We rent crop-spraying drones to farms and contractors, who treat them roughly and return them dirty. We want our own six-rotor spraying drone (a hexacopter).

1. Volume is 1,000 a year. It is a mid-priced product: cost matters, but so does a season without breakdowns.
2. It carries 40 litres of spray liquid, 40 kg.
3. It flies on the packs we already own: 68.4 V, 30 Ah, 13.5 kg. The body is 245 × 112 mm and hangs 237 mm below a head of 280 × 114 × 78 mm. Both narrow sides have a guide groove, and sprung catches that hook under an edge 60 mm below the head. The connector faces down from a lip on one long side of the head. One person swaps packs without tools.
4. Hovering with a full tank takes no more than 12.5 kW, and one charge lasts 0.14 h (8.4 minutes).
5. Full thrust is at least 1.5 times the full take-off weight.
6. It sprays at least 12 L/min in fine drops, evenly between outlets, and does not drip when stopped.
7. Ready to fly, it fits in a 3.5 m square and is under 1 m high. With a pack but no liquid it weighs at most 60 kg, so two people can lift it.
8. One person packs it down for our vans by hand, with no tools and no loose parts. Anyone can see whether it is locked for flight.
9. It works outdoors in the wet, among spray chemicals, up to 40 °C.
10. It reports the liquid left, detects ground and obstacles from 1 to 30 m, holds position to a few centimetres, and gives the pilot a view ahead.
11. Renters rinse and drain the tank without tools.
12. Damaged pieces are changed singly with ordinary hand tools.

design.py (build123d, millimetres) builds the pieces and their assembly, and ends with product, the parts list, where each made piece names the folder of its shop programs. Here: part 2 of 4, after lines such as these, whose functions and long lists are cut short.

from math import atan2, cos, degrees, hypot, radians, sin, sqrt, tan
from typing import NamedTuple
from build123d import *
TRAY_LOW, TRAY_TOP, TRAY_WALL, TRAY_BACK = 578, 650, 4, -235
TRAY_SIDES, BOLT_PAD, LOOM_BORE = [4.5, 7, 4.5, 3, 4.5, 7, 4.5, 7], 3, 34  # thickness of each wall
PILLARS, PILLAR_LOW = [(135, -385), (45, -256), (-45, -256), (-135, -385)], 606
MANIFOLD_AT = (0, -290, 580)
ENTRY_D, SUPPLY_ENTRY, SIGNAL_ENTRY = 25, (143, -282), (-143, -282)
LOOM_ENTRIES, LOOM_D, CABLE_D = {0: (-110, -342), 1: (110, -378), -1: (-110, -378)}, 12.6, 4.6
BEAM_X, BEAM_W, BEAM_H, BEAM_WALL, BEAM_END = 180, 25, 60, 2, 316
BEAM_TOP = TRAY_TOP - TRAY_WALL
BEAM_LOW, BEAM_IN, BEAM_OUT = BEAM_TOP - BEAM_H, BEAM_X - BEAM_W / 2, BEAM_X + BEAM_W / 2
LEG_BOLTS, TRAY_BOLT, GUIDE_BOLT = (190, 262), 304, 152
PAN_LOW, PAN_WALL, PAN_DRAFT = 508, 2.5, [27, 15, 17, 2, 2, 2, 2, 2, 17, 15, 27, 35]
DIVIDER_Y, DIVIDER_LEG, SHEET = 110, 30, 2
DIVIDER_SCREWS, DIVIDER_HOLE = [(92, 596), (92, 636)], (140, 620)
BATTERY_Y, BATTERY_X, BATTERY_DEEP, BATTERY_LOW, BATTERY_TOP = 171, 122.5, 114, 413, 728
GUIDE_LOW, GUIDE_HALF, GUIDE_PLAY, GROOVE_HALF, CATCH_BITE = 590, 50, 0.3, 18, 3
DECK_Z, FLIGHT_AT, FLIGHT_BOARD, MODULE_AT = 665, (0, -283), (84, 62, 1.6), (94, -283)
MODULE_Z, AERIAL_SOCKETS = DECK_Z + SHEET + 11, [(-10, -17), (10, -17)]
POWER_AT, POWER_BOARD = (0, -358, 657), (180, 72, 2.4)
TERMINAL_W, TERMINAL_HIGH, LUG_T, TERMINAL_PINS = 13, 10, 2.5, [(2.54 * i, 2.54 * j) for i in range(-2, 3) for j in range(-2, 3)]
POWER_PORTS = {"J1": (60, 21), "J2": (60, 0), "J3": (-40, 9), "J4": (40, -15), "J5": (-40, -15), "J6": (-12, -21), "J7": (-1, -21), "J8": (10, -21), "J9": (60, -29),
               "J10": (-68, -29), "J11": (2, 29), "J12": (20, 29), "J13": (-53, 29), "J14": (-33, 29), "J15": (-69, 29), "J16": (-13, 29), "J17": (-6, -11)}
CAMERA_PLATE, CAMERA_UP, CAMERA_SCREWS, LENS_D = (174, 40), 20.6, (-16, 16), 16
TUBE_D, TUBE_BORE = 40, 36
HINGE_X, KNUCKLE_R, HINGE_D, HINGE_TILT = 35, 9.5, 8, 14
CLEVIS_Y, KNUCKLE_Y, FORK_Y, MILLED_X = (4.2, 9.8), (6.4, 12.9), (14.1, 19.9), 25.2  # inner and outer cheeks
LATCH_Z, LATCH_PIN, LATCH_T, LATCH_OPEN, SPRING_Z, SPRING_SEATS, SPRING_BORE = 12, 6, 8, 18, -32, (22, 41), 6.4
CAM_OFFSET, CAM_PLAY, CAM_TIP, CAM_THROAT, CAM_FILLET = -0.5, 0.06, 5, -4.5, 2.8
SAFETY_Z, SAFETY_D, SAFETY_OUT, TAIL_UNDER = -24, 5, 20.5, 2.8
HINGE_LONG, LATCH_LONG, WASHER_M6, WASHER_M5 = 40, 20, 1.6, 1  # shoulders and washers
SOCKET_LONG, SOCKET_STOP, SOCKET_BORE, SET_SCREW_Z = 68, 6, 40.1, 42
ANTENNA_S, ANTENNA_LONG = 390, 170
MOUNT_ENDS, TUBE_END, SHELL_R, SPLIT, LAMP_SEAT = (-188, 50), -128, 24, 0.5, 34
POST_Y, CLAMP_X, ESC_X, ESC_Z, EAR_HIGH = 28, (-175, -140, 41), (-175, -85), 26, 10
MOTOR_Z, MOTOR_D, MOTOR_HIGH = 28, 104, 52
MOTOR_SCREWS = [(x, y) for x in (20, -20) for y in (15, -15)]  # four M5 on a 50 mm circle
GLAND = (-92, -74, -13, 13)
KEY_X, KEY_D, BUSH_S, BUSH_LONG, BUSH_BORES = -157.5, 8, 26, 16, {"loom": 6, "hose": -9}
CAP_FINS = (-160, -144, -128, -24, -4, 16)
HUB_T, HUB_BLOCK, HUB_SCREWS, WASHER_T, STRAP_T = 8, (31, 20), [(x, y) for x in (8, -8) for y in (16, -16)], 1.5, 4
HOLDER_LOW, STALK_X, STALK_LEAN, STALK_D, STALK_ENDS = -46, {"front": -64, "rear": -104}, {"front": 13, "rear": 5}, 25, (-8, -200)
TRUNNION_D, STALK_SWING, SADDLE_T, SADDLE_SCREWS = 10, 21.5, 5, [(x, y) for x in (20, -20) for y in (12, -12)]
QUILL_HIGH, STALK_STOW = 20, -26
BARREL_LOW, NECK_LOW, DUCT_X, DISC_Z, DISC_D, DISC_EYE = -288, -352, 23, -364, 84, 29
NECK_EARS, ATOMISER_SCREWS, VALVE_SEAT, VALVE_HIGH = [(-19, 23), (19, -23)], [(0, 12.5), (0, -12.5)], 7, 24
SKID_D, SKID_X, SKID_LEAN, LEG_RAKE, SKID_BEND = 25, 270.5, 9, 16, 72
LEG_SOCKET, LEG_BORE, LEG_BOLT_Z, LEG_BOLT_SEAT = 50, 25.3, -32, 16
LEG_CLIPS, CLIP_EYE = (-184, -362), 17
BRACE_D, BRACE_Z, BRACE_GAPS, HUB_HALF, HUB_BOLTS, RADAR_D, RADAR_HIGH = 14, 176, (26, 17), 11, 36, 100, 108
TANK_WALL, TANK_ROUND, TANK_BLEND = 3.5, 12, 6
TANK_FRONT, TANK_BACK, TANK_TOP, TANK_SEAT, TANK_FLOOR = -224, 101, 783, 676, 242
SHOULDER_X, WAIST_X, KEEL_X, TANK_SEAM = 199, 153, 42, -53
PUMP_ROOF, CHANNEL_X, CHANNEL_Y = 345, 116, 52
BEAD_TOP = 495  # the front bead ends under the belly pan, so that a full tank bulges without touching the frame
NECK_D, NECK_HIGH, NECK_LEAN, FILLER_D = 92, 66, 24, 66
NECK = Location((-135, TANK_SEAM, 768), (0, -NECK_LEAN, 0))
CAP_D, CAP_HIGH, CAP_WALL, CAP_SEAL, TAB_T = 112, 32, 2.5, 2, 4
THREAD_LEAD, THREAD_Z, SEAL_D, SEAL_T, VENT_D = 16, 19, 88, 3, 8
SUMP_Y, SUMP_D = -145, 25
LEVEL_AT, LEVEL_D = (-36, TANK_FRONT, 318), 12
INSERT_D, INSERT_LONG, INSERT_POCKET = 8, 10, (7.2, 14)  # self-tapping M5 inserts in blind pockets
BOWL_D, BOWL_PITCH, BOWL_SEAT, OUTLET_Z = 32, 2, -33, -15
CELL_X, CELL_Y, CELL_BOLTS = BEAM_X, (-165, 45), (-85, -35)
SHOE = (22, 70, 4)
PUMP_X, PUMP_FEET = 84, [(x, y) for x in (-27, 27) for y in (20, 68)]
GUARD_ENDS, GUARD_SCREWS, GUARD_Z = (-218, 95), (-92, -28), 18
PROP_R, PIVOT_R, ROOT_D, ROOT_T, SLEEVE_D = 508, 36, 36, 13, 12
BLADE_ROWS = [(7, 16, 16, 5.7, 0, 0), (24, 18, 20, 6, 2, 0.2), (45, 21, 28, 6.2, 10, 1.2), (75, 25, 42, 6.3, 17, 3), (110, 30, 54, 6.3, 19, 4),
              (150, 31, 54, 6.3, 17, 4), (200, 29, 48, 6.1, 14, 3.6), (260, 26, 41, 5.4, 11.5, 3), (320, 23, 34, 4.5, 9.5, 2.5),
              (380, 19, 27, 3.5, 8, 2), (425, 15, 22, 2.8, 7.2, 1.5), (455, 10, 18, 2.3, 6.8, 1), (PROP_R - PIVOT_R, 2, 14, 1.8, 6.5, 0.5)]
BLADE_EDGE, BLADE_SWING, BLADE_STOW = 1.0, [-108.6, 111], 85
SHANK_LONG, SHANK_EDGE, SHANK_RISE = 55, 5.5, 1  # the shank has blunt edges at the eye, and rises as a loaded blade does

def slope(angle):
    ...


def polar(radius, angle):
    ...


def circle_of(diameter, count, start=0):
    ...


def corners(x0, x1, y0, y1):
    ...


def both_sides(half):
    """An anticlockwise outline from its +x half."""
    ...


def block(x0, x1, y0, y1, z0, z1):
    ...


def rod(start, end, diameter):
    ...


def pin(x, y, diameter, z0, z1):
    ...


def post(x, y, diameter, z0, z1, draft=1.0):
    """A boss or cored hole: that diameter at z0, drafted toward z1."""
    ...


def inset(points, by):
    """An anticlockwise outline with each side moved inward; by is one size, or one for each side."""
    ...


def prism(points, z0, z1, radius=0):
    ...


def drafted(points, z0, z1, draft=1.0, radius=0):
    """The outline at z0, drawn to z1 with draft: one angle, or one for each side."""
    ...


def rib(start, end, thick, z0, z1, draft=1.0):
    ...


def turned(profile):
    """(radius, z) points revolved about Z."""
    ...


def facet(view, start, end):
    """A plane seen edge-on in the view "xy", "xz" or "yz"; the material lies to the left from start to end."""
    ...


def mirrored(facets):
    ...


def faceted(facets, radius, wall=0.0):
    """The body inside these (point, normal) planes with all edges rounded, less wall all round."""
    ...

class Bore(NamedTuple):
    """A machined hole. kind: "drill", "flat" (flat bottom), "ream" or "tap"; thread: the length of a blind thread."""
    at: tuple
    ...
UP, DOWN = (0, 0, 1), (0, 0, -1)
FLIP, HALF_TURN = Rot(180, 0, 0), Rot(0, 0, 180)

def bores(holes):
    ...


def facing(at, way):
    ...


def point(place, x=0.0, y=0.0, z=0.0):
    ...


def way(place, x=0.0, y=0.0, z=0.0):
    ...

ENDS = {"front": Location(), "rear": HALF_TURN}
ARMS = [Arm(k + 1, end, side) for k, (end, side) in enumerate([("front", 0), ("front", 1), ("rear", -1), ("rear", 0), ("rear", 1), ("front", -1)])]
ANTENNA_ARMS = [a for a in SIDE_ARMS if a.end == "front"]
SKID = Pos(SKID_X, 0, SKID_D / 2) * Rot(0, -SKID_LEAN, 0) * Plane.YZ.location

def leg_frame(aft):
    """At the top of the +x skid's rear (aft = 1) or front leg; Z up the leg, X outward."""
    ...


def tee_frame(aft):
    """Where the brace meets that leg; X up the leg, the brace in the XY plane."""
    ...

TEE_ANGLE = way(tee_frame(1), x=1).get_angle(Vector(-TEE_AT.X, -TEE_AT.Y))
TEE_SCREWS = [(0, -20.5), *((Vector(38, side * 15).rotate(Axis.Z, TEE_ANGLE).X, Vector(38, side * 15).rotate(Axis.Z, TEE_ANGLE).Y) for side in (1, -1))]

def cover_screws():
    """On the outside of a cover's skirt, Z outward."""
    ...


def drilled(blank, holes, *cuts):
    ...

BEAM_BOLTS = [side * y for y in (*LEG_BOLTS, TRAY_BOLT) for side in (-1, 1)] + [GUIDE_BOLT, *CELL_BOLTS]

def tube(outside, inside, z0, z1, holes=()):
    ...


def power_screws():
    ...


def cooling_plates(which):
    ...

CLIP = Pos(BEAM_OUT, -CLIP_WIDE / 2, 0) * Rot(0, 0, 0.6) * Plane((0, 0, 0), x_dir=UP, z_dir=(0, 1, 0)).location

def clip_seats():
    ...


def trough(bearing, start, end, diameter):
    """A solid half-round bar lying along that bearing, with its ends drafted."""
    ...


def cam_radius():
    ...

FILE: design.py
def latch_blank(stock=0.0):
    """Origin on the pivot, Y along the arm, X toward it. The nose's ramp rides over the catch pin as the arm is spread.
    The hook's face lies 0.5 past centre, so the arm's pull draws it shut onto its heel, which rests on the root whether the arm is spread or folded.
    The safety pin goes in under the tail only when the hook is home."""
    reach, back, heel = 2 * LATCH_Z, CAM_THROAT - 9, HINGE_X - MILLED_X
    with BuildSketch() as throat:
        with Locations((CAM_OFFSET, 0)):
            Circle(cam_radius() - stock)
        Polygon((CAM_THROAT + stock, 18), (8, 18), (8, 30), (CAM_THROAT + stock, 30), align=None, mode=Mode.INTERSECT)
        fillet(throat.vertices().group_by(Axis.X)[0].sort_by(Axis.Y)[-1], CAM_FILLET - stock)
    with BuildPart() as latch:
        with BuildSketch() as shape:
            Polygon((-18.5, -48), (-12.5, -52), (1.8, -30), (1.8, -27), (-TAIL_UNDER, -25), (-TAIL_UNDER, -4), (4, -4), (heel, 7.5), (heel, 10.5), (2, 10.5), (CAM_THROAT, 17), (CAM_THROAT, 21),
                    (CAM_TIP, 21), (CAM_TIP, reach + 5), (-5, reach + 17), (back, reach + 8), (back, 12), (-9.5, -4), (-9.5, -28), align=None)
            fillet([v for v in shape.vertices() if v.X < CAM_THROAT - 0.1], 3)
            add(throat.sketch, mode=Mode.SUBTRACT)
            Circle(7.5)
        extrude(amount=LATCH_T / 2, both=True)
    return latch.part


def latch_holes():
    return [Bore((0, 0, LATCH_T / 2), DOWN, LATCH_PIN + 0.1, LATCH_T + 3), Bore((-TAIL_UNDER, SPRING_Z + LATCH_Z, 0), (-1, 0, 0), SPRING_BORE, SPRING_SEATS[1] - HINGE_X - TAIL_UNDER, "flat")]


def make_latch():
    return drilled(latch_blank(), latch_holes())


def make_latch_spring():
    return tube(6, 4.6, 0, SPRING_SEATS[1] - SPRING_SEATS[0])


def arm_tube(arm):
    """In the hinge's frame; the tube's maker cuts and drills it."""
    holes = [Bore((0, side * 21, SET_SCREW_Z), (0, -side, 0), 4.2, 5) for side in (1, -1)]
    clamp = arm.hinge.inverse() * arm.mount
    holes.append(Bore(point(clamp, KEY_X, 0, 21), way(clamp, z=-1), KEY_D, 5))
    if arm in ANTENNA_ARMS:
        local = arm.hinge.inverse() * arm.antenna
        holes.append(Bore(point(local, z=-21), way(local, z=1), 10, 6))
    return tube(TUBE_D, TUBE_BORE, SOCKET_STOP, arm.length + TUBE_END, holes)


def make_end_tube():
    return arm_tube(ARMS[0])


def make_rear_side_tube():
    return arm_tube(ARMS[2])


def make_rear_starboard_tube():
    return arm_tube(ARMS[4])


def make_port_tube():
    return arm_tube(ARMS[1])


def make_starboard_tube():
    return arm_tube(ARMS[5])


def make_loom_bush():
    """Slit, laid round loom and hose and pushed into the tube, it grips both just past the hinge"""
    with BuildPart() as bush:
        add(post(0, 0, TUBE_BORE + 0.8, 0, BUSH_LONG))
        chamfer(bush.edges().sort_by(Axis.Z)[-1], 1.5)
        for x, d in zip(BUSH_BORES.values(), (LOOM_D, 7.8)):
            add([post(x, 0, d - 0.2, 0, BUSH_LONG, -0.5), rib((x, 0), (4 * x, 0), 1.6, 0, BUSH_LONG, -0.5)], mode=Mode.SUBTRACT)
        add([post(-3, y, 9, 0, BUSH_LONG, -0.5) for y in (10.4, -10.4)], mode=Mode.SUBTRACT)  # the tube drains through these
    return bush.part


# ---------------------------------------------------------------- motor mounts
def mount_posts(stations):
    return [(x, side * POST_Y) for x in stations for side in (1, -1)]


def tube_seat(over=1):
    return Solid.make_cylinder(TUBE_D / 2, MOUNT_ENDS[1] - MOUNT_ENDS[0] + 2 * over, Plane((MOUNT_ENDS[0] - over, 0, 0), DOWN, (1, 0, 0)))


def mount_casting():
    with BuildPart() as mount:
        add(trough(0, *MOUNT_ENDS, 2 * SHELL_R))
        add(drafted(corners(-30.5, 30.5, -27, 27), 0, MOTOR_Z, 2, 9))
        add(drafted(corners(-184, -68, -16, 16), 15, ESC_Z, 3, 4))
        for x, y in mount_posts(sorted({*CLAMP_X, *ESC_X})):
            high = ESC_Z if x in ESC_X else 13
            add([post(x, y, 11.4, 0, high, 1.2), rib((x, y / 2), (x, y), 9, 0, high - 1.5, 1.5)])
        add(tube_seat(), mode=Mode.SUBTRACT)
        add(rib((TUBE_END + 1.5, -8), (TUBE_END + 1.5, 8), 3, 21, 18, 2))  # the tube's stop
        add(post(KEY_X, 0, KEY_D, 21, 16.5, 0.8))  # keys the tube: it sets the motor's roll and keeps the mount on
        add(drafted(corners(-27, 27, -23.5, 23.5), 0, MOTOR_Z - 5, 2, 6), mode=Mode.SUBTRACT)
        add([post(0, 0, 30, 20, MOTOR_Z, 2), drafted(inset(corners(*GLAND), -1), 10, ESC_Z, 1.5, 3)], mode=Mode.SUBTRACT)
        add([post(x, y, 5.9, MOTOR_Z - 6, MOTOR_Z, 2) for x, y in MOTOR_SCREWS], mode=Mode.SUBTRACT)
        add([post(x, y, 3.7, 0, 11, 1.5) for x, y in mount_posts(sorted({*CLAMP_X, *ESC_X}))], mode=Mode.SUBTRACT)
        add([post(x, y, 3.7, ESC_Z, ESC_Z - 10, 1.5) for x, y in mount_posts(ESC_X)], mode=Mode.SUBTRACT)
        split(bisect_by=Plane.XY.offset(SPLIT))
    return mount.part


def mount_holes():
    return [Bore((x, y, SPLIT), UP, 5, (ESC_Z if x in ESC_X else 13) + 4, "tap") for x, y in mount_posts(sorted({*CLAMP_X, *ESC_X}))]


def make_motor_mount():
    return drilled(mount_casting(), mount_holes())


def cap_shell(*extra):
    """The lower half of the clamp, drawn with its open side down."""
    with BuildPart() as cap:
        add([trough(0, *MOUNT_ENDS, 2 * SHELL_R - 2), *extra])
        add([drafted(corners(x - 6.5, x + 6.5, -POST_Y - 6, POST_Y + 6), 0, EAR_HIGH, 2, 5.5) for x in CLAMP_X])
        add(tube_seat(), mode=Mode.SUBTRACT)
        add([post(x, y, 6.1, 0, EAR_HIGH, 1.5) for x, y in mount_posts(CLAMP_X)], mode=Mode.SUBTRACT)
        split(bisect_by=Plane.XY.offset(SPLIT))
    return cap.part


def make_mount_cap():
    fins = [drafted(corners(x - 2.2, x + 2.2, -16, 16), 13, 36, [14, 1.5, 14, 1.5]) for x in CAP_FINS]
    return cap_shell(*(trough(0, x - 3, x + 3, 2 * SHELL_R + 1) for x in (CAP_FINS[0], -85, CAP_FINS[3])), *fins)


def holder_screws():
    return sorted({(station + x, y) for station in STALK_X.values() for x, y in SADDLE_SCREWS})


def holder_openings():
    return [drafted(corners(x - 13.5, x + 13.5, -15.5, 15.5), -HOLDER_LOW, -HOLDER_LOW - 9, 3, 8) for x in STALK_X.values()]


def holder_hull(wall, start):
    """Its lower edges are bevelled away toward the lamp."""
    with BuildPart() as hull:
        add(drafted(corners(start, MOUNT_ENDS[1] - 1.5 - 2 * wall, wall - 21.8, 21.8 - wall), 0, -HOLDER_LOW - 1.2 * wall, 1.5, 6 - wall))
        fillet(hull.edges().group_by(Axis.Z)[-1], 4.5 - wall)
        for side in (1, -1):
            split(bisect_by=Plane((-30, side * 19, -HOLDER_LOW), z_dir=(0.16, side, 1)).offset(-wall), keep=Keep.BOTTOM)
    return hull.part


def lean_stops():
    """A rib on each wall at each station: the stalk head's quill meets it at the working lean"""
    ribs = []
    for end, x in STALK_X.items():
        tip = Vector(STALK_D / 2 - QUILL_HIGH * slope(1), QUILL_HIGH).rotate(Axis.Z, -STALK_LEAN[end])
        ribs += [rib((x, side * (tip.X + 0.05)), (x, side * 19.3), 4, -HOLDER_LOW - tip.Y - 3, -HOLDER_LOW - 2.9, -1) for side in (1, -1)]
    return ribs


def holder_casting():
    """The tube's seat is whole; the hull under it is cored from outside"""
    deep = -HOLDER_LOW
    shell = cap_shell(holder_hull(0, MOUNT_ENDS[0] + 1.5))
    seat = rod((MOUNT_ENDS[0], 0, 0), (TUBE_END, 0, 0), TUBE_D + 7)
    with BuildPart() as holder:
        add(shell)
        add(holder_hull(2.5, TUBE_END + 0.5), mode=Mode.SUBTRACT)
        add([drafted(corners(x0, x1, -16.5, 16.5), deep, 0, 1.5, 3) - seat for x0, x1 in ((-181.5, -157.5), (-154.5, -129.5))], mode=Mode.SUBTRACT)
        add([post(x, y, 9, deep - 2, deep - 8, 3) for x, y in holder_screws()] + lean_stops())
        x0, x1 = STALK_X["rear"] - 20, STALK_X["front"] + 20
        add(Pos(0, 0, deep - 0.5) * FLIP * trough(0, x0 - 3, x1 + 3, TRUNNION_D + 4.4))
        add(Pos(0, 0, deep) * FLIP * trough(0, x0, x1, TRUNNION_D), mode=Mode.SUBTRACT)
        add(holder_openings(), mode=Mode.SUBTRACT)
    return holder.part


def holder_holes():
    return [Bore((x, y, -HOLDER_LOW), DOWN, 4, 12, "tap") for x, y in holder_screws()]


def make_nozzle_holder():
    return drilled(holder_casting(), holder_holes())


BLADE_SPRING, SADDLE_SPRING = 1, 0.45  # fitted heights of the disc springs
BLADE_STACK = ROOT_T + 2 * WASHER_T + BLADE_SPRING


def make_propeller_hub():
    with BuildPart() as hub:
        with BuildSketch() as plan:
            SlotCenterToCenter(2 * PIVOT_R, 26)
            Circle(24)
            fillet(plan.vertices().filter_by(lambda v: abs(abs(v.Y) - 13) < 0.1 and abs(v.X) < 25), 8)
        extrude(amount=HUB_T)
        with BuildSketch(Plane.XY.offset(HUB_T)):
            RectangleRounded(*HUB_BLOCK, 4)
        extrude(amount=BLADE_STACK - 0.5)
        with Locations((0, 0, HUB_T)):
            Hole(6.01)  # on the motor's 12 mm spigot
            with Locations(HUB_SCREWS):
                CounterBoreHole(2.25, 4, 4)
            with GridLocations(2 * PIVOT_R, 0, 2, 1):
                Hole(3)
    return hub.part


def make_propeller_strap():
    with BuildPart() as strap:
        with BuildSketch():
            SlotCenterToCenter(2 * PIVOT_R, 26)
            SlotOverall(36, 9, mode=Mode.SUBTRACT)
            with GridLocations(2 * PIVOT_R, 0, 2, 1):
                Circle(3.2, mode=Mode.SUBTRACT)
        extrude(amount=STRAP_T)
    return strap.part


def make_blade_sleeve():
    """The bolt clamps it between hub and strap, and its length sets the disc spring at 600 N, however the washers wear"""
    with BuildPart() as sleeve:
        Cylinder(SLEEVE_D / 2 - 0.1, BLADE_STACK, align=(Align.CENTER, Align.CENTER, Align.MIN))
        chamfer(sleeve.edges().filter_by(GeomType.CIRCLE), 0.4)
        Hole(3.1)
    return sleeve.part


# ---------------------------------------------------------------- nozzles
def make_stalk_head():
    """The stalk swings on its trunnions for folding, and back until the quill on its -Y side meets the holder's stop"""
    shoulder = STALK_ENDS[0]
    with BuildPart() as head:
        add([post(0, 0, STALK_D, 0, QUILL_HIGH), post(0, 0, STALK_D, 0, shoulder, 0.5), post(0, 0, STALK_D - 3.1, shoulder, -30, 0.5)])
        split(bisect_by=Plane((0, -8, QUILL_HIGH), z_dir=(0, slope(38), 1)), keep=Keep.BOTTOM)
        add(rod((-19.5, 0, 0), (19.5, 0, 0), TRUNNION_D))
        add([post(0, 0, 18.2, QUILL_HIGH, -30, 0.7), rod((-20, 0, 0), (20, 0, 0), 3)], mode=Mode.SUBTRACT)
    return head.part


def saddle_opening():
    return drafted(corners(-12.7, 12.7, -15.3, 15.3), 0, 11, [-0.6, -3, -0.6, -3], 8)


def make_stalk_saddle():
    """Squeezes the trunnions under four disc springs; its tail shuts the holder's other station"""
    with BuildPart() as saddle:
        add([drafted(corners(-66, 26, -18.5, 18.5), 0, SADDLE_T, 2, 6), trough(0, -24, 24, TRUNNION_D + 8.6)])
        add([trough(0, -20, 20, TRUNNION_D), saddle_opening()], mode=Mode.SUBTRACT)
        add([drafted(corners(-62, -29, -14.5, 14.5), 0, 2, 2, 3), *(post(x, y, 4.7, 0, SADDLE_T) for x, y in SADDLE_SCREWS)], mode=Mode.SUBTRACT)
        split(bisect_by=Plane.XY.offset(0.3))
    return saddle.part


def make_stalk():
    return tube(STALK_D, STALK_D - 3, *sorted(STALK_ENDS))


def barrel_body(wall):
    """With a lobe over the valve."""
    seat = STALK_ENDS[1]
    with BuildPart() as body:
        add(turned([(0, BARREL_LOW), (27.2 - wall, BARREL_LOW), (26.4 - wall, seat - 32), (24 - wall, seat - 18 - wall / 2), (16 - 0.8 * wall, seat - wall), (0, seat - wall)]))
        lobe = [(DUCT_X, 12, BARREL_LOW), (DUCT_X, 11.4, seat - 50), (DUCT_X - 9, 8.4, seat - 20 - wall)]
        add(Solid.make_loft([Wire.make_circle(r - wall, Plane((x, 0, z), x_dir=(-1, 0, 0))) for x, r, z in lobe], ruled=True))
    return body.part


def make_atomiser_barrel():
    seat = STALK_ENDS[1]
    outside, inside = barrel_body(0), barrel_body(2.4)
    with BuildPart() as barrel:
        add([outside, post(0, 0, 32, seat, seat + 22, 2.5)])
        add([post(x, y, 8, BARREL_LOW, BARREL_LOW + 14) for x, y in NECK_EARS])
        add([rib(polar(20, turn), polar(29, turn), 2.4, BARREL_LOW, seat - 36, 0.6) for turn in (50, 130, 230, 310)])
        add([inside, pin(0, 0, 22, seat - 3, seat), post(0, 0, STALK_D + 0.1, seat, seat + 22, -0.55)], mode=Mode.SUBTRACT)
        add([post(x, y, 2.8, BARREL_LOW, BARREL_LOW + 11.5, 0.5) for x, y in NECK_EARS], mode=Mode.SUBTRACT)
    return barrel.part


def neck_moulding():
    """The motor hangs in it."""
    under = BARREL_LOW - 3
    with BuildPart() as neck:
        add([post(0, 0, 54, BARREL_LOW, under), post(DUCT_X, 0, 23.6, BARREL_LOW, under), *(post(x, y, 10, BARREL_LOW, under) for x, y in NECK_EARS)])
        add([post(0, 0, 41, under + 1, NECK_LOW, 0.5), post(DUCT_X, 0, 10, under + 1, NECK_LOW - 4, 0.5), post(DUCT_X, 0, 15, BARREL_LOW, BARREL_LOW + VALVE_SEAT)])
        add(post(0, 0, 36.4, NECK_LOW - 4, under, 0.5), mode=Mode.SUBTRACT)
        add([post(DUCT_X, 0, 6, NECK_LOW - 4, under + 1, 0.5), post(DUCT_X, 0, 8.6, BARREL_LOW + VALVE_SEAT, under + 1)], mode=Mode.SUBTRACT)
        add([pin(x, y, d, under, BARREL_LOW) for points, d in (([(0, 0)], 16.2), (ATOMISER_SCREWS, 3.4), (NECK_EARS, 3.8)) for x, y in points], mode=Mode.SUBTRACT)
    return neck.part


def neck_holes():
    return [Bore((DUCT_X, 0, BARREL_LOW + VALVE_SEAT), DOWN, 10, 11, "tap", 7.5)]


def make_atomiser_neck():
    return drilled(neck_moulding(), neck_holes())


def make_spray_disc():
    """Its ribs carry the liquid out to the rim; a flat in the hub takes the torque."""
    with BuildPart() as disc:
        add([post(0, 0, DISC_D, 0, 2.4, 5), post(0, 0, 12, 0, 8)])
        add([rib(polar(DISC_EYE, turn), polar(DISC_D / 2 - 1, turn), 1.4, 2, 5.4, 2) for turn in range(0, 360, 15)])
        with BuildSketch():
            Circle(3.05)
            with Locations((2.55, 0)):
                Rectangle(2, 8, align=(Align.MIN, Align.CENTER), mode=Mode.SUBTRACT)
        extrude(amount=8, mode=Mode.SUBTRACT)
    return disc.part


def make_disc_cover():
    """Its spigot centres it inside the disc's ribs for welding."""
    with BuildPart() as cover:
        with BuildSketch(Plane.XZ):
            eye = [(DISC_EYE + r, z) for r, z in ((2, 2.2), (1.5, 5), (-0.3, 5), (-1.4, 0), (-1.3, -1), (-0.2, -1), (-0.1, 0))]
            Polygon(*eye, (DISC_D / 2 - 0.5, 0), (DISC_D / 2 - 0.55, 1.8), align=None)
        revolve(axis=Axis.Z)
    return cover.part


# ---------------------------------------------------------------- propeller
def blade_skins(row, hand):
    """Points on the upper and the lower skin of one section, from the leading to the trailing edge."""
    x, ahead, behind, thick, pitch, camber = row
    out = min(1, (x - BLADE_ROWS[0][0]) / SHANK_LONG)
    edge = SHANK_EDGE + (BLADE_EDGE - SHANK_EDGE) * out
    skins = []
    for side in (1, -1):
        points = []
        for u in (0, 0.04, 0.12, 0.25, 0.4, 0.6, 0.8, 1):
            y = ahead - u * (ahead + behind)
            swell = 2.6 * sqrt(u) * (1 - u)
            z = SHANK_RISE * out + y * sin(radians(pitch)) + camber * (4 * u * (1 - u) - 0.6) + side * (edge + (thick - edge) * swell) / 2
            points.append(Vector(x, hand * y * cos(radians(pitch)), z))
        skins.append(points)
    return skins


def skin_curve(points):
    return Edge.make_spline(points, parameters=[0, 0.06, 0.15, 0.28, 0.42, 0.61, 0.8, 1])


def blade_root():
    """The eye, which carries the blade's whole centrifugal pull; its rim is bevelled into the shank."""
    r, h = ROOT_D / 2, ROOT_T / 2
    face = [(r - 0.05, 2.2), (r - 1.2, 3.4), (r - 1.3, h), (0, h)]
    return turned([(x, -z) for x, z in reversed(face)] + [(r, 0)] + face)


def blade(hand):
    """hand 1 turns anticlockwise seen from above. The sections are thick enough to keep even glass-filled PBT from fluttering below 3,700 rpm; carbon fibre is stiffer."""
    sections = []
    for row in BLADE_ROWS:
        upper, lower = blade_skins(row, hand)
        sections.append(Wire([skin_curve(upper), Edge.make_line(upper[-1], lower[-1]), skin_curve(lower), Edge.make_line(lower[0], upper[0])]))
    root = blade_root()
    with BuildPart() as part:
        add(Solid.make_loft(sections))
        add(root)
        Hole(SLEEVE_D / 2)
    return part.part


def make_blade_ccw():
    return blade(1)


def make_blade_cw():
    return blade(-1)


# ---------------------------------------------------------------- tank
def tank_body(wall):
    ends = [facet("yz", (TANK_FRONT, 1), (TANK_FRONT, 0)), facet("yz", (TANK_BACK, 0), (TANK_BACK, 1))]
    shoulder = mirrored(ends + [
        facet("xz", (0, TANK_SEAT), (1, TANK_SEAT)), facet("xz", (SHOULDER_X, 0), (SHOULDER_X, 1)),
        facet("xz", (SHOULDER_X, 745), (168, TANK_TOP)), facet("xz", (1, TANK_TOP), (0, TANK_TOP)),
        facet("yz", (-188, TANK_TOP), (TANK_FRONT, 738)), facet("yz", (TANK_BACK, 748), (74, TANK_TOP)),
        facet("xy", (177, TANK_FRONT), (SHOULDER_X, -202)), facet("xy", (SHOULDER_X, 83), (181, TANK_BACK))])
    belly = mirrored([
        facet("yz", (TANK_FRONT + 3, 1), (TANK_FRONT + 3, 0)), facet("yz", (TANK_BACK - 3, 0), (TANK_BACK - 3, 1)),
        facet("xz", (0, TANK_FLOOR), (1, TANK_FLOOR)), facet("xz", (34, TANK_FLOOR), (112, 305)), facet("xz", (112, 305), (WAIST_X, 405)),
        facet("xz", (WAIST_X, 0), (WAIST_X, 1)), facet("xz", (1, 720), (0, 720)), facet("yz", (TANK_FRONT, 285), (-182, TANK_FLOOR)),
        facet("xy", (112, TANK_FRONT), (WAIST_X, -170)), facet("xy", (WAIST_X, 60), (125, TANK_BACK))])
    bead = mirrored([facet("yz", (-230, 1), (-230, 0)), facet("xy", (11, -230), (36, -205)), facet("yz", (-190, 0), (-190, 1)),
                     facet("yz", (-230, 312), (-205, 287)), facet("yz", (-205, BEAD_TOP + 25), (-230, BEAD_TOP))])
    grip = mirrored([facet("yz", (-214, 732), (-178, 777)), facet("yz", (-260, 1), (-260, 0)), facet("xz", (1, 820), (0, 820)),
                     ((42, -196, 755), (1, 0.78, -0.62))])
    neck = pin(0, 0, NECK_D - 2 * wall, -14, NECK_HIGH - wall)
    swellings = [faceted(belly, TANK_ROUND, wall), faceted(bead, 8, wall), NECK * neck.fillet(TANK_BLEND - wall, neck.edges().sort_by(Axis.Z)[-1:])]
    hollows = [faceted(grip, 6, -wall)]
    for side in (1, -1):
        bay = [((side * KEEL_X, 0, 0), (-side, 0, 0)), ((side * 300, 0, 0), (side, 0, 0)), ((0, 0, PUMP_ROOF), UP),
               ((0, 0, 100), DOWN), ((0, TANK_SEAM + 14, 0), (0, -1, 0)), ((0, 300, 0), (0, 1, 0))]
        panel = [((side * (WAIST_X - 7), 0, 0), (-side, 0, 0)), ((side * (WAIST_X + 14), 0, 0), (side, 0, 0)),
                 *(((side * WAIST_X, y, z), (-side, v, w)) for y, z, v, w in ((-104, 470, -1, 0), (-20, 470, 1, 0), (-60, 425, 0, -1), (-60, 522, 0, 1)))]
        channel = [((side * CHANNEL_X, 0, 0), (-side, 0, 0)), ((side * 300, 0, 0), (side, 0, 0)), ((side * CHANNEL_X, CHANNEL_Y, 0), (-side * 0.4, -1, 0)),
                   ((0, 300, 0), (0, 1, 0)), ((side * CHANNEL_X, 0, 600), (-side, 0, 1)), ((0, 0, 650), UP), ((side * CHANNEL_X, 0, 385), (-side * 0.4, 0, -1))]
        hollows += [faceted(bay, 8, -wall), faceted(panel, 3, -wall), faceted(channel, 8, -wall)]
    with BuildPart() as body:
        add(faceted(shoulder, TANK_ROUND, wall))
        for swelling in swellings:
            add(swelling)
            fillet(body.edges(Select.NEW), TANK_BLEND + wall)
        for hollow in hollows:
            add(hollow, mode=Mode.SUBTRACT)
            fillet(body.edges(Select.NEW), TANK_BLEND - wall)
    return body.part


def thread_ribs(root, crest, z, start, span):
    """Both starts of the filler's right-hand thread, between two radii; z is their height at angle 0."""
    rise, foot = THREAD_LEAD / 360, 1 + 0.4 * abs(crest - root)
    with BuildPart() as ribs:
        with BuildSketch(Plane.XZ):
            Polygon((root, -foot), (crest, -1), (crest, 1), (root, foot), align=None)
        sweep(path=Edge.make_helix(THREAD_LEAD, span * rise, root), is_frenet=True)
    return [Pos(0, 0, z + start * rise) * Rot(0, 0, start + turn) * ribs.part for turn in (0, 180)]


def neck_thread():
    return [NECK * rib for rib in thread_ribs(NECK_D / 2 - 0.5, NECK_D / 2 + 2.5, NECK_HIGH - THREAD_Z, -50, 280)]


def tank_inserts():
    """The mouths of the inserts, which face down: the weighing cells', then the pumps'."""
    return [(side * CELL_X, y, TANK_SEAT) for side in (1, -1) for y in CELL_Y] + [(side * PUMP_X + x, y, PUMP_ROOF) for side in (1, -1) for x, y in PUMP_FEET]


def insert_rooms(wall):
    """The wall closes over each insert, so none is wetted"""
    rooms = [post(x, y, INSERT_POCKET[0] + 2 * wall, z, z + INSERT_POCKET[1] + wall, 0.5) for x, y, z in tank_inserts()]
    return [room.fillet(2.5 + wall, room.edges().sort_by(Axis.Z)[-1:]) for room in rooms]


def tank_holes():
    return [Bore((0, SUMP_Y, TANK_FLOOR), UP, SUMP_D, 6), Bore(LEVEL_AT, (0, 1, 0), LEVEL_D, 12)]


def make_tank():
    outside, inside, ribs = tank_body(0), tank_body(TANK_WALL), neck_thread()
    with BuildPart() as tank:
        add([outside, *ribs])
        add(inside, mode=Mode.SUBTRACT)
        add(insert_rooms(TANK_WALL))
        add(insert_rooms(0), mode=Mode.SUBTRACT)
        add(NECK * pin(0, 0, FILLER_D, NECK_HIGH - 10, NECK_HIGH + 1), mode=Mode.SUBTRACT)
        add(bores(tank_holes()), mode=Mode.SUBTRACT)
    return tank.part


def make_tank_shoe():
    """Spreads a weighing cell's load under the tank's soft shoulder"""
    with BuildPart() as shoe:
        with BuildSketch():
            RectangleRounded(*SHOE[:2], 8)
            Circle(2.8, mode=Mode.SUBTRACT)
        extrude(amount=SHOE[2])
    return shoe.part


def cap_lugs():
    """The bearing and height of each lug under the first start of the neck's thread"""
    return [(turn, -THREAD_Z - CAP_SEAL - 2.85 + turn * THREAD_LEAD / 360) for turn in (-20, 60)]


def cap_slots():
    """Over the lugs, for the tapered steel that forms them"""
    slots = []
    for turn, z in cap_lugs():
        section = Face(Wire.make_polygon([(r, 0, h) for r, h in ((46.6, z), (49.5, z), (49.8, CAP_WALL), (45.1, CAP_WALL))]))
        blade = (Rot(0, 0, -20) * Solid.revolve(section, 40, Axis.Z)) & drafted(corners(40, 55, -9, 9), z - 1, CAP_WALL + 1, -3)
        slots += [Rot(0, 0, turn + start) * blade.solid() for start in (0, 180)]
    return slots


def make_tank_cap():
    """Origin under its crown."""
    low = CAP_WALL - CAP_HIGH
    lugs = [Rot(0, 0, turn) * lug for turn, z in cap_lugs() for lug in thread_ribs(NECK_D / 2 + 4.5, NECK_D / 2 + 0.7, z, -10, 20)]
    with BuildPart() as cap:
        add(post(0, 0, CAP_D - 5, low, CAP_WALL, 1))
        fillet(cap.edges().sort_by(Axis.Z)[-1], 2.5)
        add([rib(polar(CAP_D / 2 - 5, turn), polar(CAP_D / 2 + 1, turn), 3.6, low, -1, 1.5) for turn in range(10, 370, 20)])
        add(drafted(corners(-8, 8, -CAP_D / 2 - 10, -CAP_D / 2 + 5), low, low + TAB_T, 2, 1))
        add([post(0, 0, NECK_D + 6, -1, low, -0.8), pin(0, 0, SEAL_D, -1, 0), *cap_slots()], mode=Mode.SUBTRACT)
        add(lugs)
        add([pin(0, 0, VENT_D, 0, CAP_WALL), post(0, -CAP_D / 2 - 5, 4.6, low + TAB_T, low)], mode=Mode.SUBTRACT)  # vent, tether eye
    return cap.part


# ---------------------------------------------------------------- bought units
def revolved(profile, holes=()):
    with BuildPart() as unit:
        with BuildSketch(Plane.XZ):
            Polygon(*profile, align=None)
        revolve(axis=Axis.Z)
        if holes:
            add(list(holes), mode=Mode.SUBTRACT)
    return unit.part


def make_motor_stator():
    """The finned base with its bearing tower and lead outlet."""
    with BuildPart() as base:
        add(turned([(12, 0), (38, 0), (46, 10), (50.5, 12), (50.5, 17), (47, 17), (40, 12), (16, 12), (16, 44), (12, 44), (12, 38), (10.5, 38), (10.5, 10), (12, 10)]))
        with BuildSketch(Plane.XY.offset(2.5)), PolarLocations(44, 24):
            Rectangle(11, 2)
        extrude(amount=9.4)
        add(turned([(0, -20), (14, -20), (14, 0), (12, 0), (12, -2), (0, -2)]))
        add([pin(x, y, 5, 0, 10) for x, y in MOTOR_SCREWS], mode=Mode.SUBTRACT)
    return base.part


def make_motor_winding():
    """Laminations of 96 x 20 with their coils"""
    with BuildPart() as winding:
        with BuildSketch(Plane.XY.offset(21)):
            Circle(34)
            with PolarLocations(40.4, 36):
                Rectangle(15, 4.6)
            with PolarLocations(25, 6):
                Circle(6, mode=Mode.SUBTRACT)
            Circle(16, mode=Mode.SUBTRACT)
        extrude(amount=20)
    return winding.part


def make_motor_bearing():
    return tube(24, 12.06, 0, 6)


def make_motor_bell():
    """The vented bell with its magnet ring, shaft and circlip."""
    r = MOTOR_D / 2
    with BuildPart() as bell:
        add(turned([(0, 1), (6, 1), (6, 2.9), (7.8, 2.9), (7.8, 3.9), (6, 3.9), (6, 44), (7.8, 44), (7.8, 45), (20, 45), (25, 47.5), (48.6, 44), (48.6, 20),
                    (50.5, 18.5), (r, 18.5), (r, 44.5), (r - 2.5, 47), (26, MOTOR_HIGH), (6, MOTOR_HIGH), (6, MOTOR_HIGH + 4), (0, MOTOR_HIGH + 4)]))
        with BuildSketch(Plane.XY.offset(42)), PolarLocations(39, 10, 18):
            SlotOverall(14, 8)
        extrude(amount=12, mode=Mode.SUBTRACT)
        add([pin(y, x, 4, 44, MOTOR_HIGH) for x, y in HUB_SCREWS], mode=Mode.SUBTRACT)
    return bell.part


def make_speed_controller():
    with BuildPart() as case:
        add(drafted(corners(-187, -66, -23, 23), ESC_Z, 49, 3, 7))
        fillet(case.edges().group_by(Axis.Z)[-1], 6)
        with BuildSketch(Plane.XY.offset(48)), Locations((-127, 0)), GridLocations(0, 6, 1, 6):
            Rectangle(96, 2)
        extrude(amount=6)
        with BuildSketch(Plane.XY.offset(ESC_Z)):
            with Locations([(x, 0) for x in ESC_X]):
                SlotCenterToCenter(2 * POST_Y, 11, rotation=90)
            with Locations(mount_posts(ESC_X)):
                Circle(2.75, mode=Mode.SUBTRACT)
        extrude(amount=4)
        add(prism(corners(*GLAND), 0, ESC_Z, 3))
    return case.part


def make_arm_lamp():
    return revolved([(0, 0), (20, 0), (20, 16.2), (21.5, 16.2), (21.5, 22), (19, 23), (19, 33), (16, 37), (0, 38)])


def make_atomiser_motor():
    """Hangs by its back, which has the driver and an M12 socket"""
    return revolved([(3.05, -58), (15.5, -58), (17.5, -56), (17.5, -3), (8, -3), (8, 0), (6, 0), (6, 10), (0, 10), (0, -19), (11, -19), (11, -51), (3.05, -51)],
                    [pin(x, y, 3, -9.5, -3) for x, y in ATOMISER_SCREWS])


def make_atomiser_rotor():
    low = DISC_Z - BARREL_LOW
    return revolved([(0, low - 7.5), (2.5, low - 7.5), (2.5, low + 0.5), (3, low + 0.5), (3, low + 8), (5, low + 8), (5, -58.1), (3, -58.1), (3, -50.9), (10.5, -50.9), (10.5, -20), (0, -20)],
                    [block(2.5, 4, -3, 3, low, low + 8)])


def make_nozzle_valve():
    """Shuts below 0.3 bar, so the hose stays full. Its orifice drops 1.5 bar at 4 L/min and shares the flow evenly in a bank. Drawn open"""
    return revolved([(1.25, -6), (5, -6), (5, 0), (8, 0), (8, 14), (7, 15), (7, VALVE_HIGH), (4, VALVE_HIGH), (4, 10), (1.25, 8)])


def make_radar():
    r = RADAR_D / 2
    return revolved([(0, -RADAR_HIGH), (r - 8, -RADAR_HIGH), (r - 2.5, 2.5 - RADAR_HIGH), (r - 1, 8 - RADAR_HIGH), (r, -2), (r - 2, 0), (6, 0), (6, 24), (0, 24), (0, -4), (4.05, -4), (4.05, -24), (r - 4, -24),
                     (r - 4, 4 - RADAR_HIGH), (0, 4 - RADAR_HIGH)], [pin(x, y, 4, -10, 0) for x, y in circle_of(2 * HUB_BOLTS, 4)] + [pin(0, 0, 2, -RADAR_HIGH, 5 - RADAR_HIGH)])


def make_radar_scanner():
    with BuildPart() as scanner:
        add([pin(0, 0, 8, -4.1, -30), pin(0, 0, 30, -24.1, -32), block(-38, 38, -5, 5, -32, -96)])
    return scanner.part


def make_battery():
    half, x = BATTERY_DEEP / 2, BATTERY_X
    head = mirrored([((0, 0, TRAY_TOP), DOWN), ((0, 0, BATTERY_TOP), UP), ((0, -half, 0), (0, -1, 0)), ((0, half, 0), (0, 1, 0)), ((140, 0, 0), (1, 0, 0)),
                     facet("xz", (140, 700), (120, BATTERY_TOP))])
    groove = both_sides([(GROOVE_HALF + 5, BATTERY_LOW), (GROOVE_HALF, BATTERY_LOW + 15), (GROOVE_HALF, TRAY_TOP)])
    tip = x + GUIDE_PLAY + CATCH_BITE
    with BuildPart() as pack:
        add(prism(corners(-x, x, 1 - half, half - 1), BATTERY_LOW, TRAY_TOP + 5, 10))
        chamfer(pack.edges().group_by(Axis.Z)[0], 4)
        add([Plane.YZ * prism(groove, side * (x - 7), side * 130) for side in (1, -1)], mode=Mode.SUBTRACT)
        add([block(k - 9, k + 9, side * (half - 3), side * 70, 440, 630) for k in range(-84, 85, 28) for side in (1, -1)], mode=Mode.SUBTRACT)
        add([block(side * (x - 6), side * 130, y - 8, y + 8, BATTERY_LOW + 14, GUIDE_LOW + 2) for y in (-35, 35) for side in (1, -1)], mode=Mode.SUBTRACT)
        add([faceted(head, 4), prism(corners(-52, 52, 40, 267 - BATTERY_Y), 696, BATTERY_TOP - 1, 8)])
        add(block(-32, 32, 246 - BATTERY_Y, 262 - BATTERY_Y, 690, 714), mode=Mode.SUBTRACT)
        add([block(k - 6, k + 6, y - BATTERY_Y, y + 2 - BATTERY_Y, 699, 708) for k in (-18, 18) for y in (246, 260)])  # sprung contacts that float by 2 each way
        add(prism(corners(-72, 72, -34, 30), BATTERY_TOP - 28, BATTERY_TOP, 8), mode=Mode.SUBTRACT)
        add([block(-73, 73, -12, 8, BATTERY_TOP - 10, BATTERY_TOP), pin(96, 0, 16, BATTERY_TOP - 2, BATTERY_TOP + 1.5)])  # handle, button
        for side in (1, -1):  # sprung catches, which the raised handle draws in
            catch = [(side * u, GUIDE_LOW - v) for u, v in ((x - 2, 0.2), (x - 2, 54), (x - 7, 56), (x - 7, 62), (x, 60), (x, 20), (tip, 4), (tip, 0.2))]
            add([Plane.XZ * prism(catch, y - 7, y + 7) for y in (-35, 35)])
    return pack.part

def make_battery_socket():
    with BuildPart() as socket:
        add([prism(corners(-52, 52, -266, -241), TRAY_TOP, TRAY_TOP + 3, 4), prism(corners(-38, 38, -266, -241), TRAY_TOP, 695.5, 4)])
        add([prism(corners(-30, 30, -261, -247), TRAY_TOP - 8, TRAY_TOP, 5), block(-30, 30, -260, -248, 690, 712)])
        chamfer(socket.edges().group_by(Axis.Z)[-1], 3)
        add([pin(x, y, 4.5, TRAY_TOP, TRAY_TOP + 3) for x, y in PILLARS[1:3]], mode=Mode.SUBTRACT)
    return socket.part


def make_weighing_module():
    """Two cantilever cells on one foot, with their amplifier"""
    with BuildPart() as module:
        add([block(-11, 11, CELL_Y[0] - 12, CELL_Y[1] + 12, 7, 22), block(-12, 12, CELL_BOLTS[0] - 14, CELL_BOLTS[1] + 14, 0, 26)])
        add([pin(0, y, 18, 20, TANK_SEAT - BEAM_TOP - SHOE[2]) for y in CELL_Y])
        add([rod((-12, y, 14.5), (12, y, 14.5), 11) for y in (-140, -131, 11, 20)], mode=Mode.SUBTRACT)
        add([pin(0, y, 6, 0, 30) for y in CELL_Y] + [pin(0, y, 6, 0, 14) for y in CELL_BOLTS], mode=Mode.SUBTRACT)
        add([rod((-12, y, GUARD_Z), (12, y, GUARD_Z), 4) for y in GUARD_SCREWS], mode=Mode.SUBTRACT)
    return module.part


PUMP_AXIS, PUMP_PORT = -33, -80


def make_pump():
    with BuildPart() as pump:
        with BuildSketch(Plane.XZ.offset(-10)), Locations((0, PUMP_AXIS)):
            RectangleRounded(62, 58, 12)
        extrude(amount=42)
        add([rod((0, 10, PUMP_AXIS), (0, 84, PUMP_AXIS), 42), prism(corners(-33, 33, 13, 75), 0, -4, 4), block(-12, 12, 13, 75, -2, -18)])
        add([pin(0, -10, 22, -55, PUMP_PORT - 11), rod((0, -10, PUMP_PORT), (0, -44, PUMP_PORT), 19), rod((0, -10, PUMP_PORT), (0, 14, PUMP_PORT), 20)])
        add([pin(x, y, 5.5, -5, 0) for x, y in PUMP_FEET] + [rod((0, y0, PUMP_PORT), (0, y1, PUMP_PORT), d) for y0, y1, d in ((3, 14, 16), (-44, -24, 8))], mode=Mode.SUBTRACT)
        add([rod((0, y0, PUMP_AXIS), (0, y1, PUMP_AXIS), d) for y0, y1, d in ((-20, 84, 6.1), (24, 70, 23), (-14, 4, 26))], mode=Mode.SUBTRACT)
    return pump.part


def make_pump_rotor():
    """Magnet rotor and the diaphragm's eccentric"""
    with BuildPart() as rotor:
        add([rod((x, y0, PUMP_AXIS), (x, y1, PUMP_AXIS), d) for x, y0, y1, d in ((0, -19, 82, 6), (0, 24.1, 69.9, 22), (2, -10, 0, 20))])
    return rotor.part


def make_flow_meter():
    with BuildPart() as meter:
        add(turned([(3, -9), (8, -9), (8, 0), (15, 0), (15, 30), (8.5, 32), (8.5, 46), (3, 46)]))
        add(block(-9, 9, 10, 22, 5, 25))
    return meter.part


def make_outlet_filter():
    with BuildPart() as housing:
        add(turned([(0, BOWL_SEAT), (21, BOWL_SEAT), (22, -8), (25, -7), (25, -2), (20, -2), (20, 0), (SUMP_D / 2, 0), (SUMP_D / 2, TANK_WALL), (0, TANK_WALL)]))
        add(rod((-36, 0, OUTLET_Z), (36, 0, OUTLET_Z), 19))
        add([pin(0, 0, 20, -4, 5), pin(0, 0, 29, BOWL_SEAT, -3), pin(0, 0, BOWL_D, BOWL_SEAT, BOWL_SEAT + 11), rod((-36, 0, OUTLET_Z), (36, 0, OUTLET_Z), 8)], mode=Mode.SUBTRACT)
    return housing.part


def make_filter_cap():
    """Unscrews by hand with the screen, to rinse it and to drain the tank."""
    r = BOWL_D / 2
    with BuildPart() as cap:
        add(turned([(0, -9), (19, -9), (21, -7), (21, 0), (r, 0), (r, 8), (12, 8), (12, -BOWL_SEAT - 3.2), (10, -BOWL_SEAT - 3.2), (10, -5), (0, -5)]))
        with BuildSketch(Plane.XY.offset(-7)), PolarLocations(21, 10):
            Circle(2.5)
        extrude(amount=6.5)
        add([block(-13, 13, -5, 5, 10, 26), block(-5, 5, -13, 13, 10, 26)], mode=Mode.SUBTRACT)
    return cap.part


def make_level_sensor():
    """The barb of its rubber seal springs out behind the tank's wall."""
    r, behind = LEVEL_D / 2, -TANK_WALL - 0.3
    with BuildPart() as sensor:
        add([prism(corners(-12, 12, -16, 16), 0, 10, 4), turned([(0, -14), (r - 0.5, -14), (r + 0.4, behind), (r, behind), (r, 1), (0, 1)])])
    return sensor.part


def make_manifold():
    with BuildPart() as manifold:
        add(prism(corners(-24, 24, -9, 9), -22, 0, 3))
        add([rod((20, 0, -13), (40, 0, -13), 17)] + [rod((x, 0, -13), (x, -22, -13), 14) for x in (14, -14)])
        add([rod((23, 0, -13), (40, 0, -13), 7)] + [rod((x, -8, -13), (x, -22, -13), 8) for x in (14, -14)], mode=Mode.SUBTRACT)
        Hole(2.25)
    return manifold.part


def make_strainer():
    return revolved([(0, -50), (26, -50), (32.5, 0), (35, 0), (35, 1), (31.5, 1), (25.2, -49), (0, -49)], [pin(x, y, 9, -51, -48) for x, y in circle_of(30, 6)])


def make_cap_seal():
    """Drawn free: 1 larger than its recess, and the shut cap squeezes it by a third"""
    return tube(SEAL_D + 1, 71, CAP_SEAL - SEAL_T, CAP_SEAL)


def make_vent_valve():
    """Lets air in as the pumps draw, and no liquid out."""
    r = VENT_D / 2
    return revolved([(2, -11), (2.6, -11), (r + 0.7, -1), (r + 0.7, 0), (r, 0), (r, CAP_WALL), (6, CAP_WALL), (6, CAP_WALL + 0.8), (2.8, CAP_WALL + 0.8), (2.8, -2)])


def make_tether_ring():
    with BuildPart() as ring:
        Torus(16, 1.25)
    return ring.part


def make_rtk_antenna():
    return revolved([(0, -11), (6, -11), (6, 0), (17.5, 0), (17.5, 53), (16.5, 55.3), (14, 56), (0, 56)])


def make_radio_antenna():
    """Origin on the arm's axis."""
    with BuildPart() as antenna:
        add(turned([(0, -ANTENNA_LONG - 20), (3.5, -ANTENNA_LONG - 20), (5, -34), (7, -30), (7, -15), (0, -15)]))
        add(rod((-10, 0, 0), (10, 0, 0), TUBE_D), mode=Mode.SUBTRACT)
        add(pin(0, 0, 9.9, -22, -13))
    return antenna.part


def avionics_case():
    with BuildPart() as case:
        add(prism(corners(-32, 32, -25, 25), 0, 20, 4))
        chamfer(case.edges().group_by(Axis.Z)[-1], 1.5)
        add([pin(x, y, 6.3, 19, 25) for x, y in AERIAL_SOCKETS])
        add([pin(x, 0, 4, 0, 10) for x in (-22, 22)], mode=Mode.SUBTRACT)
    return case.part


def make_rtk_receiver():
    return avionics_case()


def make_radio_link():
    return avionics_case()


def make_camera():
    with BuildPart() as camera:
        add([prism(corners(-22, 22, -13, 13), -20, 0, 4), pin(0, 0, LENS_D, -1, 4.5)])
        add([pin(x, 0, 4, -10, 0) for x in CAMERA_SCREWS] + [pin(0, 0, 11, 3.5, 4.5)], mode=Mode.SUBTRACT)
    return camera.part


def make_work_lamp():
    with BuildPart() as lamp:
        add([prism(corners(-108, 108, -13, 13), 0, 18, 10), pin(0, 0, 7.5, -5, 1)])
        with BuildSketch(Plane.XY.offset(16)), GridLocations(24, 0, 8, 1):
            Circle(8)
        extrude(amount=2, mode=Mode.SUBTRACT)
        add([pin(x, 0, 4, 0, 10) for x in (-55, 55)], mode=Mode.SUBTRACT)
    return lamp.part


# ---------------------------------------------------------------- standard parts
def screw(head, d, long, key, tip=None):
    """head: its profile from the bearing face up; key: the hexagon socket, or 0 for a cross recess."""
    top = head[-1][1]
    tip = tip or (0.38 * d, 0.12 * d)
    with BuildPart() as part:
        add(turned([(0, -long), (tip[0], -long), (d / 2, tip[1] - long), (d / 2, 0), *head]))
        with BuildSketch(Plane.XY.offset(top)):
            if key:
                RegularPolygon(key / 2, 6, major_radius=False)
            else:
                Rectangle(d, 0.2 * d)
                Rectangle(0.2 * d, d)
        extrude(amount=-0.55 * (top or d - 1), mode=Mode.SUBTRACT)
    return part.part


def cap_screw(d, long):
    r, key = {3: (2.75, 2.5), 4: (3.5, 3), 5: (4.25, 4), 6: (5, 5)}[d]
    return screw([(r, 0), (r, 0.9 * d), (0.9 * r, d), (0, d)], d, long, key)


def button_screw(d, long):
    return screw([(0.95 * d, 0), (0.95 * d, 0.08 * d), (0.86 * d, 0.22 * d), (0.39 * d, 0.55 * d), (0, 0.55 * d)], d, long, 0.625 * d)


def tapping_screw(d, long):
    return screw([(0.95 * d, 0), (0.95 * d, 0.48 * d), (0.62 * d, 0.83 * d), (0, 0.83 * d)], d, long, 0, (0.1 * d, 0.8 * d))


def nut(d, flats, high, collar=0.0):
    with BuildPart() as part:
        with BuildSketch():
            RegularPolygon(flats / 2, 6, major_radius=False)
        extrude(amount=high)
        if collar:
            add(post(0, 0, 0.94 * flats, high, high + collar, 20))
        Hole(d / 2)
    return part.part


def shoulder_screw(d, long):
    thread_d, thread_long, neck_d, neck, head_d, head, key = {6: (5, 9.5, 3.9, 2.4, 10, 4.5, 3), 8: (6, 11, 4.6, 2.6, 13, 5.5, 4)}[d]
    r, top = thread_d / 2, long + head
    with BuildPart() as bolt:  # ISO 7379
        add(turned([(0, -thread_long), (r - 0.5, -thread_long), (r, 0.5 - thread_long), (r, -neck), (neck_d / 2, -neck), (neck_d / 2, 0), (d / 2 - 0.2, 0), (d / 2, 0.2),
                    (d / 2, long), (head_d / 2, long), (head_d / 2, top - 0.5), (head_d / 2 - 0.5, top), (0, top)]))
        with BuildSketch(Plane.XY.offset(top)):
            RegularPolygon(key / 2, 6, major_radius=False)
        extrude(amount=-0.8 * key, mode=Mode.SUBTRACT)
    return bolt.part


def make_hinge_bush():
    return revolved([(4.02, -6.5), (4.8, -6.5), (5, -5.9), (5, 0), (7.5, 0), (7.5, 1), (4.02, 1)])


def make_tank_insert():
    return tube(INSERT_D, 5, 0, INSERT_LONG)


def deck_grommet(bore, points):
    """Slit, so it goes round its cables after their plugs have passed the hole. Origin on the tray's top."""
    r = ENTRY_D / 2
    return revolved([(0, -TRAY_WALL - 3), (r, -TRAY_WALL - 3), (r + 1.5, -TRAY_WALL), (r + 0.2, -TRAY_WALL), (r + 0.2, 0), (r + 3, 0), (r + 2, 3), (0, 3)],
                    [pin(x, y, bore, -10, 5) for x, y in points])


def disc_spring(outside, inside, thick, fitted):
    return revolved([(outside / 2, 0), (outside / 2, thick), (inside / 2, fitted), (inside / 2, fitted - thick)])


def make_deck_damper():
    high = DECK_Z - TRAY_TOP
    return revolved([(0, -8), (2, -8), (2, 0), (6, 0), (6, 2), (4.5, high / 2), (6, high - 2), (6, high), (2, high), (2, high - 7), (0, high - 7)])


def make_safety_pin():
    """Origin under its shoulder. The sprung ball stands 0.5 proud behind the far lug, and holds the drawn pin in the near one."""
    r, grip = SAFETY_D / 2, 20
    with BuildPart() as detent:
        add(turned([(0, -grip - 6), (r - 0.8, -grip - 6), (r, -grip - 5), (r, 0), (4, 0), (4, 2), (r, 2), (r, 8), (0, 8)]))
        with Locations(Location((0, 0, 13), (90, 0, 0))):
            Torus(7, 0.75)
    return detent.part


def make_pin_lanyard():
    """Its eye and ferrule; the eye takes a washer's place under the latch pin's nut. The wire hangs free from there to the safety pin's ring and is not drawn"""
    with BuildPart() as lanyard:
        add([pin(0, 0, 10, 0, WASHER_M5), block(-9.5, -3.5, -1.5, 1.5, 0, WASHER_M5), rod((-8.5, 0, 1.7), (-16, 0, 1.7), 3)])
        Hole(2.65)
    return lanyard.part


def make_power_terminal():
    with BuildPart() as terminal:
        Box(TERMINAL_W, TERMINAL_W, TERMINAL_HIGH, align=(Align.CENTER, Align.CENTER, Align.MIN))
        add(pin(0, 0, 6, 1, TERMINAL_HIGH), mode=Mode.SUBTRACT)
    return terminal.part


def make_leg_clip():
    with BuildPart() as clip:
        with BuildSketch():
            Circle(SKID_D / 2 + 2)
            RectangleRounded(6, SKID_D + 20, 2)
            with Locations((-CLIP_EYE, 0)):
                Circle(CABLE_D / 2 + 2)
                Circle(CABLE_D / 2, mode=Mode.SUBTRACT)
            Circle(SKID_D / 2, mode=Mode.SUBTRACT)
        extrude(amount=5, both=True)
    return clip.part


def make_grommet():
    return revolved([(12, -4.2), (18.5, -4.2), (18.5, -2), (15, -2), (15, 0), (18.5, 0), (18.5, 2.2), (12, 2.2)])


# ---------------------------------------------------------------- where every copy stands
PLACES = {}
SIDES, GROMMETS = {"port": 1, "starboard": -1}, {"front": "Nose grommet-1", "rear": "Tail grommet-1"}


def place(piece, where, *locations):
    """where: the moving body, or the part of the frame, that these copies belong to."""
    PLACES.setdefault(piece, []).extend((where, location) for location in locations)


def of(piece, *where):
    return [f"{piece}-{k + 1}" for k, (tag, _) in enumerate(PLACES[piece]) if not where or tag in where]


def the(piece, *where):
    return of(piece, *where)[0]


def copies(piece, shape):
    return [location * shape for _, location in PLACES[piece]]


def tube_of(arm):
    return {2: "Port tube", 5: "Rear starboard tube", 6: "Starboard tube"}.get(arm.number, "Rear side tube" if arm.side else "End tube")


def blade_of(arm):
    return "Propeller blade CCW" if arm.ccw else "Propeller blade CW"


def cap_of(arm):
    return "Nozzle holder" if arm.side else "Mount cap"


def place_frame():
    for (end, at), which in zip(ENDS.items(), ("nose", "tail")):
        place("End tray", end, at)
        place("Belly pan", end, at)
        place("Pan screw", end, *(at * Pos(x, y, PILLAR_LOW - PAN_WALL) * FLIP for x, y in PILLARS))
        place("Power board", end, at * Pos(POWER_AT))
        place("Power board screw", end, *(at * Pos(POWER_AT) * Pos(x, y, POWER_BOARD[2]) for x, y in power_screws()))
        for ref in ("J1", "J2"):
            terminal = at * Pos(POWER_AT) * Pos(*POWER_PORTS[ref], POWER_BOARD[2])
            place("Power terminal", end, terminal)
            place("Terminal screw", end, terminal * Pos(0, 0, TERMINAL_HIGH + LUG_T))
        place("Supply grommet", end, at * Pos(*SUPPLY_ENTRY, TRAY_TOP))
        place(f"{which.title()} grommet", end, at * Pos(*SIGNAL_ENTRY, TRAY_TOP))
        place("Hose manifold", end, at * Pos(MANIFOLD_AT))
        place("Manifold screw", end, at * Pos(MANIFOLD_AT) * Pos(0, 0, -22) * FLIP)
        place(f"{which.title()} gasket", end, at * Pos(0, 0, TRAY_TOP))
        place(f"{which.title()} cover", end, at)
        place("Cooling plate", end, *(at * plate for plate in cooling_plates(which)))
        place("Cover screw", end, *(at * seat for seat in cover_screws()))
    for (name, side), turn in zip(SIDES.items(), ENDS.values()):
        x = side * BEAM_X
        place("Side beam", name, Pos(x, 0, BEAM_LOW))
        place("Crush sleeve", name, *(Pos(x, y, BEAM_LOW) for y in BEAM_BOLTS))
        for bolt, z, stations in (("Tray bolt", TRAY_TOP + BOLT_PAD, (-TRAY_BOLT, TRAY_BOLT)), ("Frame bolt", TRAY_TOP, (-LEG_BOLTS[1], GUIDE_BOLT, *LEG_BOLTS)), ("Beam bolt", BEAM_TOP, [-LEG_BOLTS[0]])):
            place("Large washer", name, *(Pos(x, y, z) for y in stations))
            place(bolt, name, *(Pos(x, y, z + WASHER_M6) for y in stations))
        place("Large washer", name, *(Pos(x, y, BEAM_LOW) * FLIP for y in (-TRAY_BOLT, TRAY_BOLT)))
        place("Lock nut M6", name, Pos(x, GUIDE_BOLT, BEAM_LOW) * FLIP, *(Pos(x, y, BEAM_LOW - WASHER_M6) * FLIP for y in (-TRAY_BOLT, TRAY_BOLT)))
        place("Battery guide", name, Pos(0, BATTERY_Y, 0) * turn)
        place("Stowage clip", name, turn * CLIP)
        place("Sheet screw", f"{name} clip", *(turn * CLIP * seat for seat in clip_seats()))
        place("Sheet screw", f"{name} divider", *(facing((side * (BEAM_IN - SHEET), y, z), (-side, 0, 0)) for y, z in DIVIDER_SCREWS))
        place("Grommet", name, facing((side * DIVIDER_HOLE[0], DIVIDER_Y, DIVIDER_HOLE[1]), (0, 1, 0)))
        place("Skid", name, turn * SKID)
        for aft, socket in ((1, "Leg socket A"), (-1, "Leg socket B")):
            leg, tee, corner = turn * leg_frame(aft), turn * tee_frame(aft), f"{name} {aft}"
            place(socket, name, leg)
            place("Leg bolt", name, leg * facing((LEG_BOLT_SEAT, 0, LEG_BOLT_Z), (1, 0, 0)))
            place("Lock nut M5", name, leg * facing((-LEG_BOLT_SEAT, 0, LEG_BOLT_Z), (-1, 0, 0)))
            place("Tee half A", corner, tee)
            place("Tee half B", corner, tee * FLIP)
            place("Tee screw", corner, *(tee * Pos(u, v, 4) for u, v in TEE_SCREWS))
            place("Brace", corner, tee * Rot(0, 0, TEE_ANGLE) * facing((BRACE_GAPS[1], 0, 0), (1, 0, 0)))
    place("Divider", "frame", Location())
    place("Well cover", "frame", Pos(0, 0, TRAY_TOP))
    place("Leg clip", "port", *(leg_frame(-1) * Pos(0, 0, z) for z in LEG_CLIPS))
    place("Brace hub half", "upper", Pos(0, 0, BRACE_Z))
    place("Brace hub half", "lower", Pos(0, 0, BRACE_Z) * FLIP)
    place("Radar screw", "frame", *(Pos(x, y, BRACE_Z + HUB_HALF) for x, y in circle_of(2 * HUB_BOLTS, 4)))
    place("Radar", "frame", Pos(0, 0, BRACE_Z - HUB_HALF))
    place("Radar aerial", "radar aerial", Pos(0, 0, BRACE_Z - HUB_HALF))
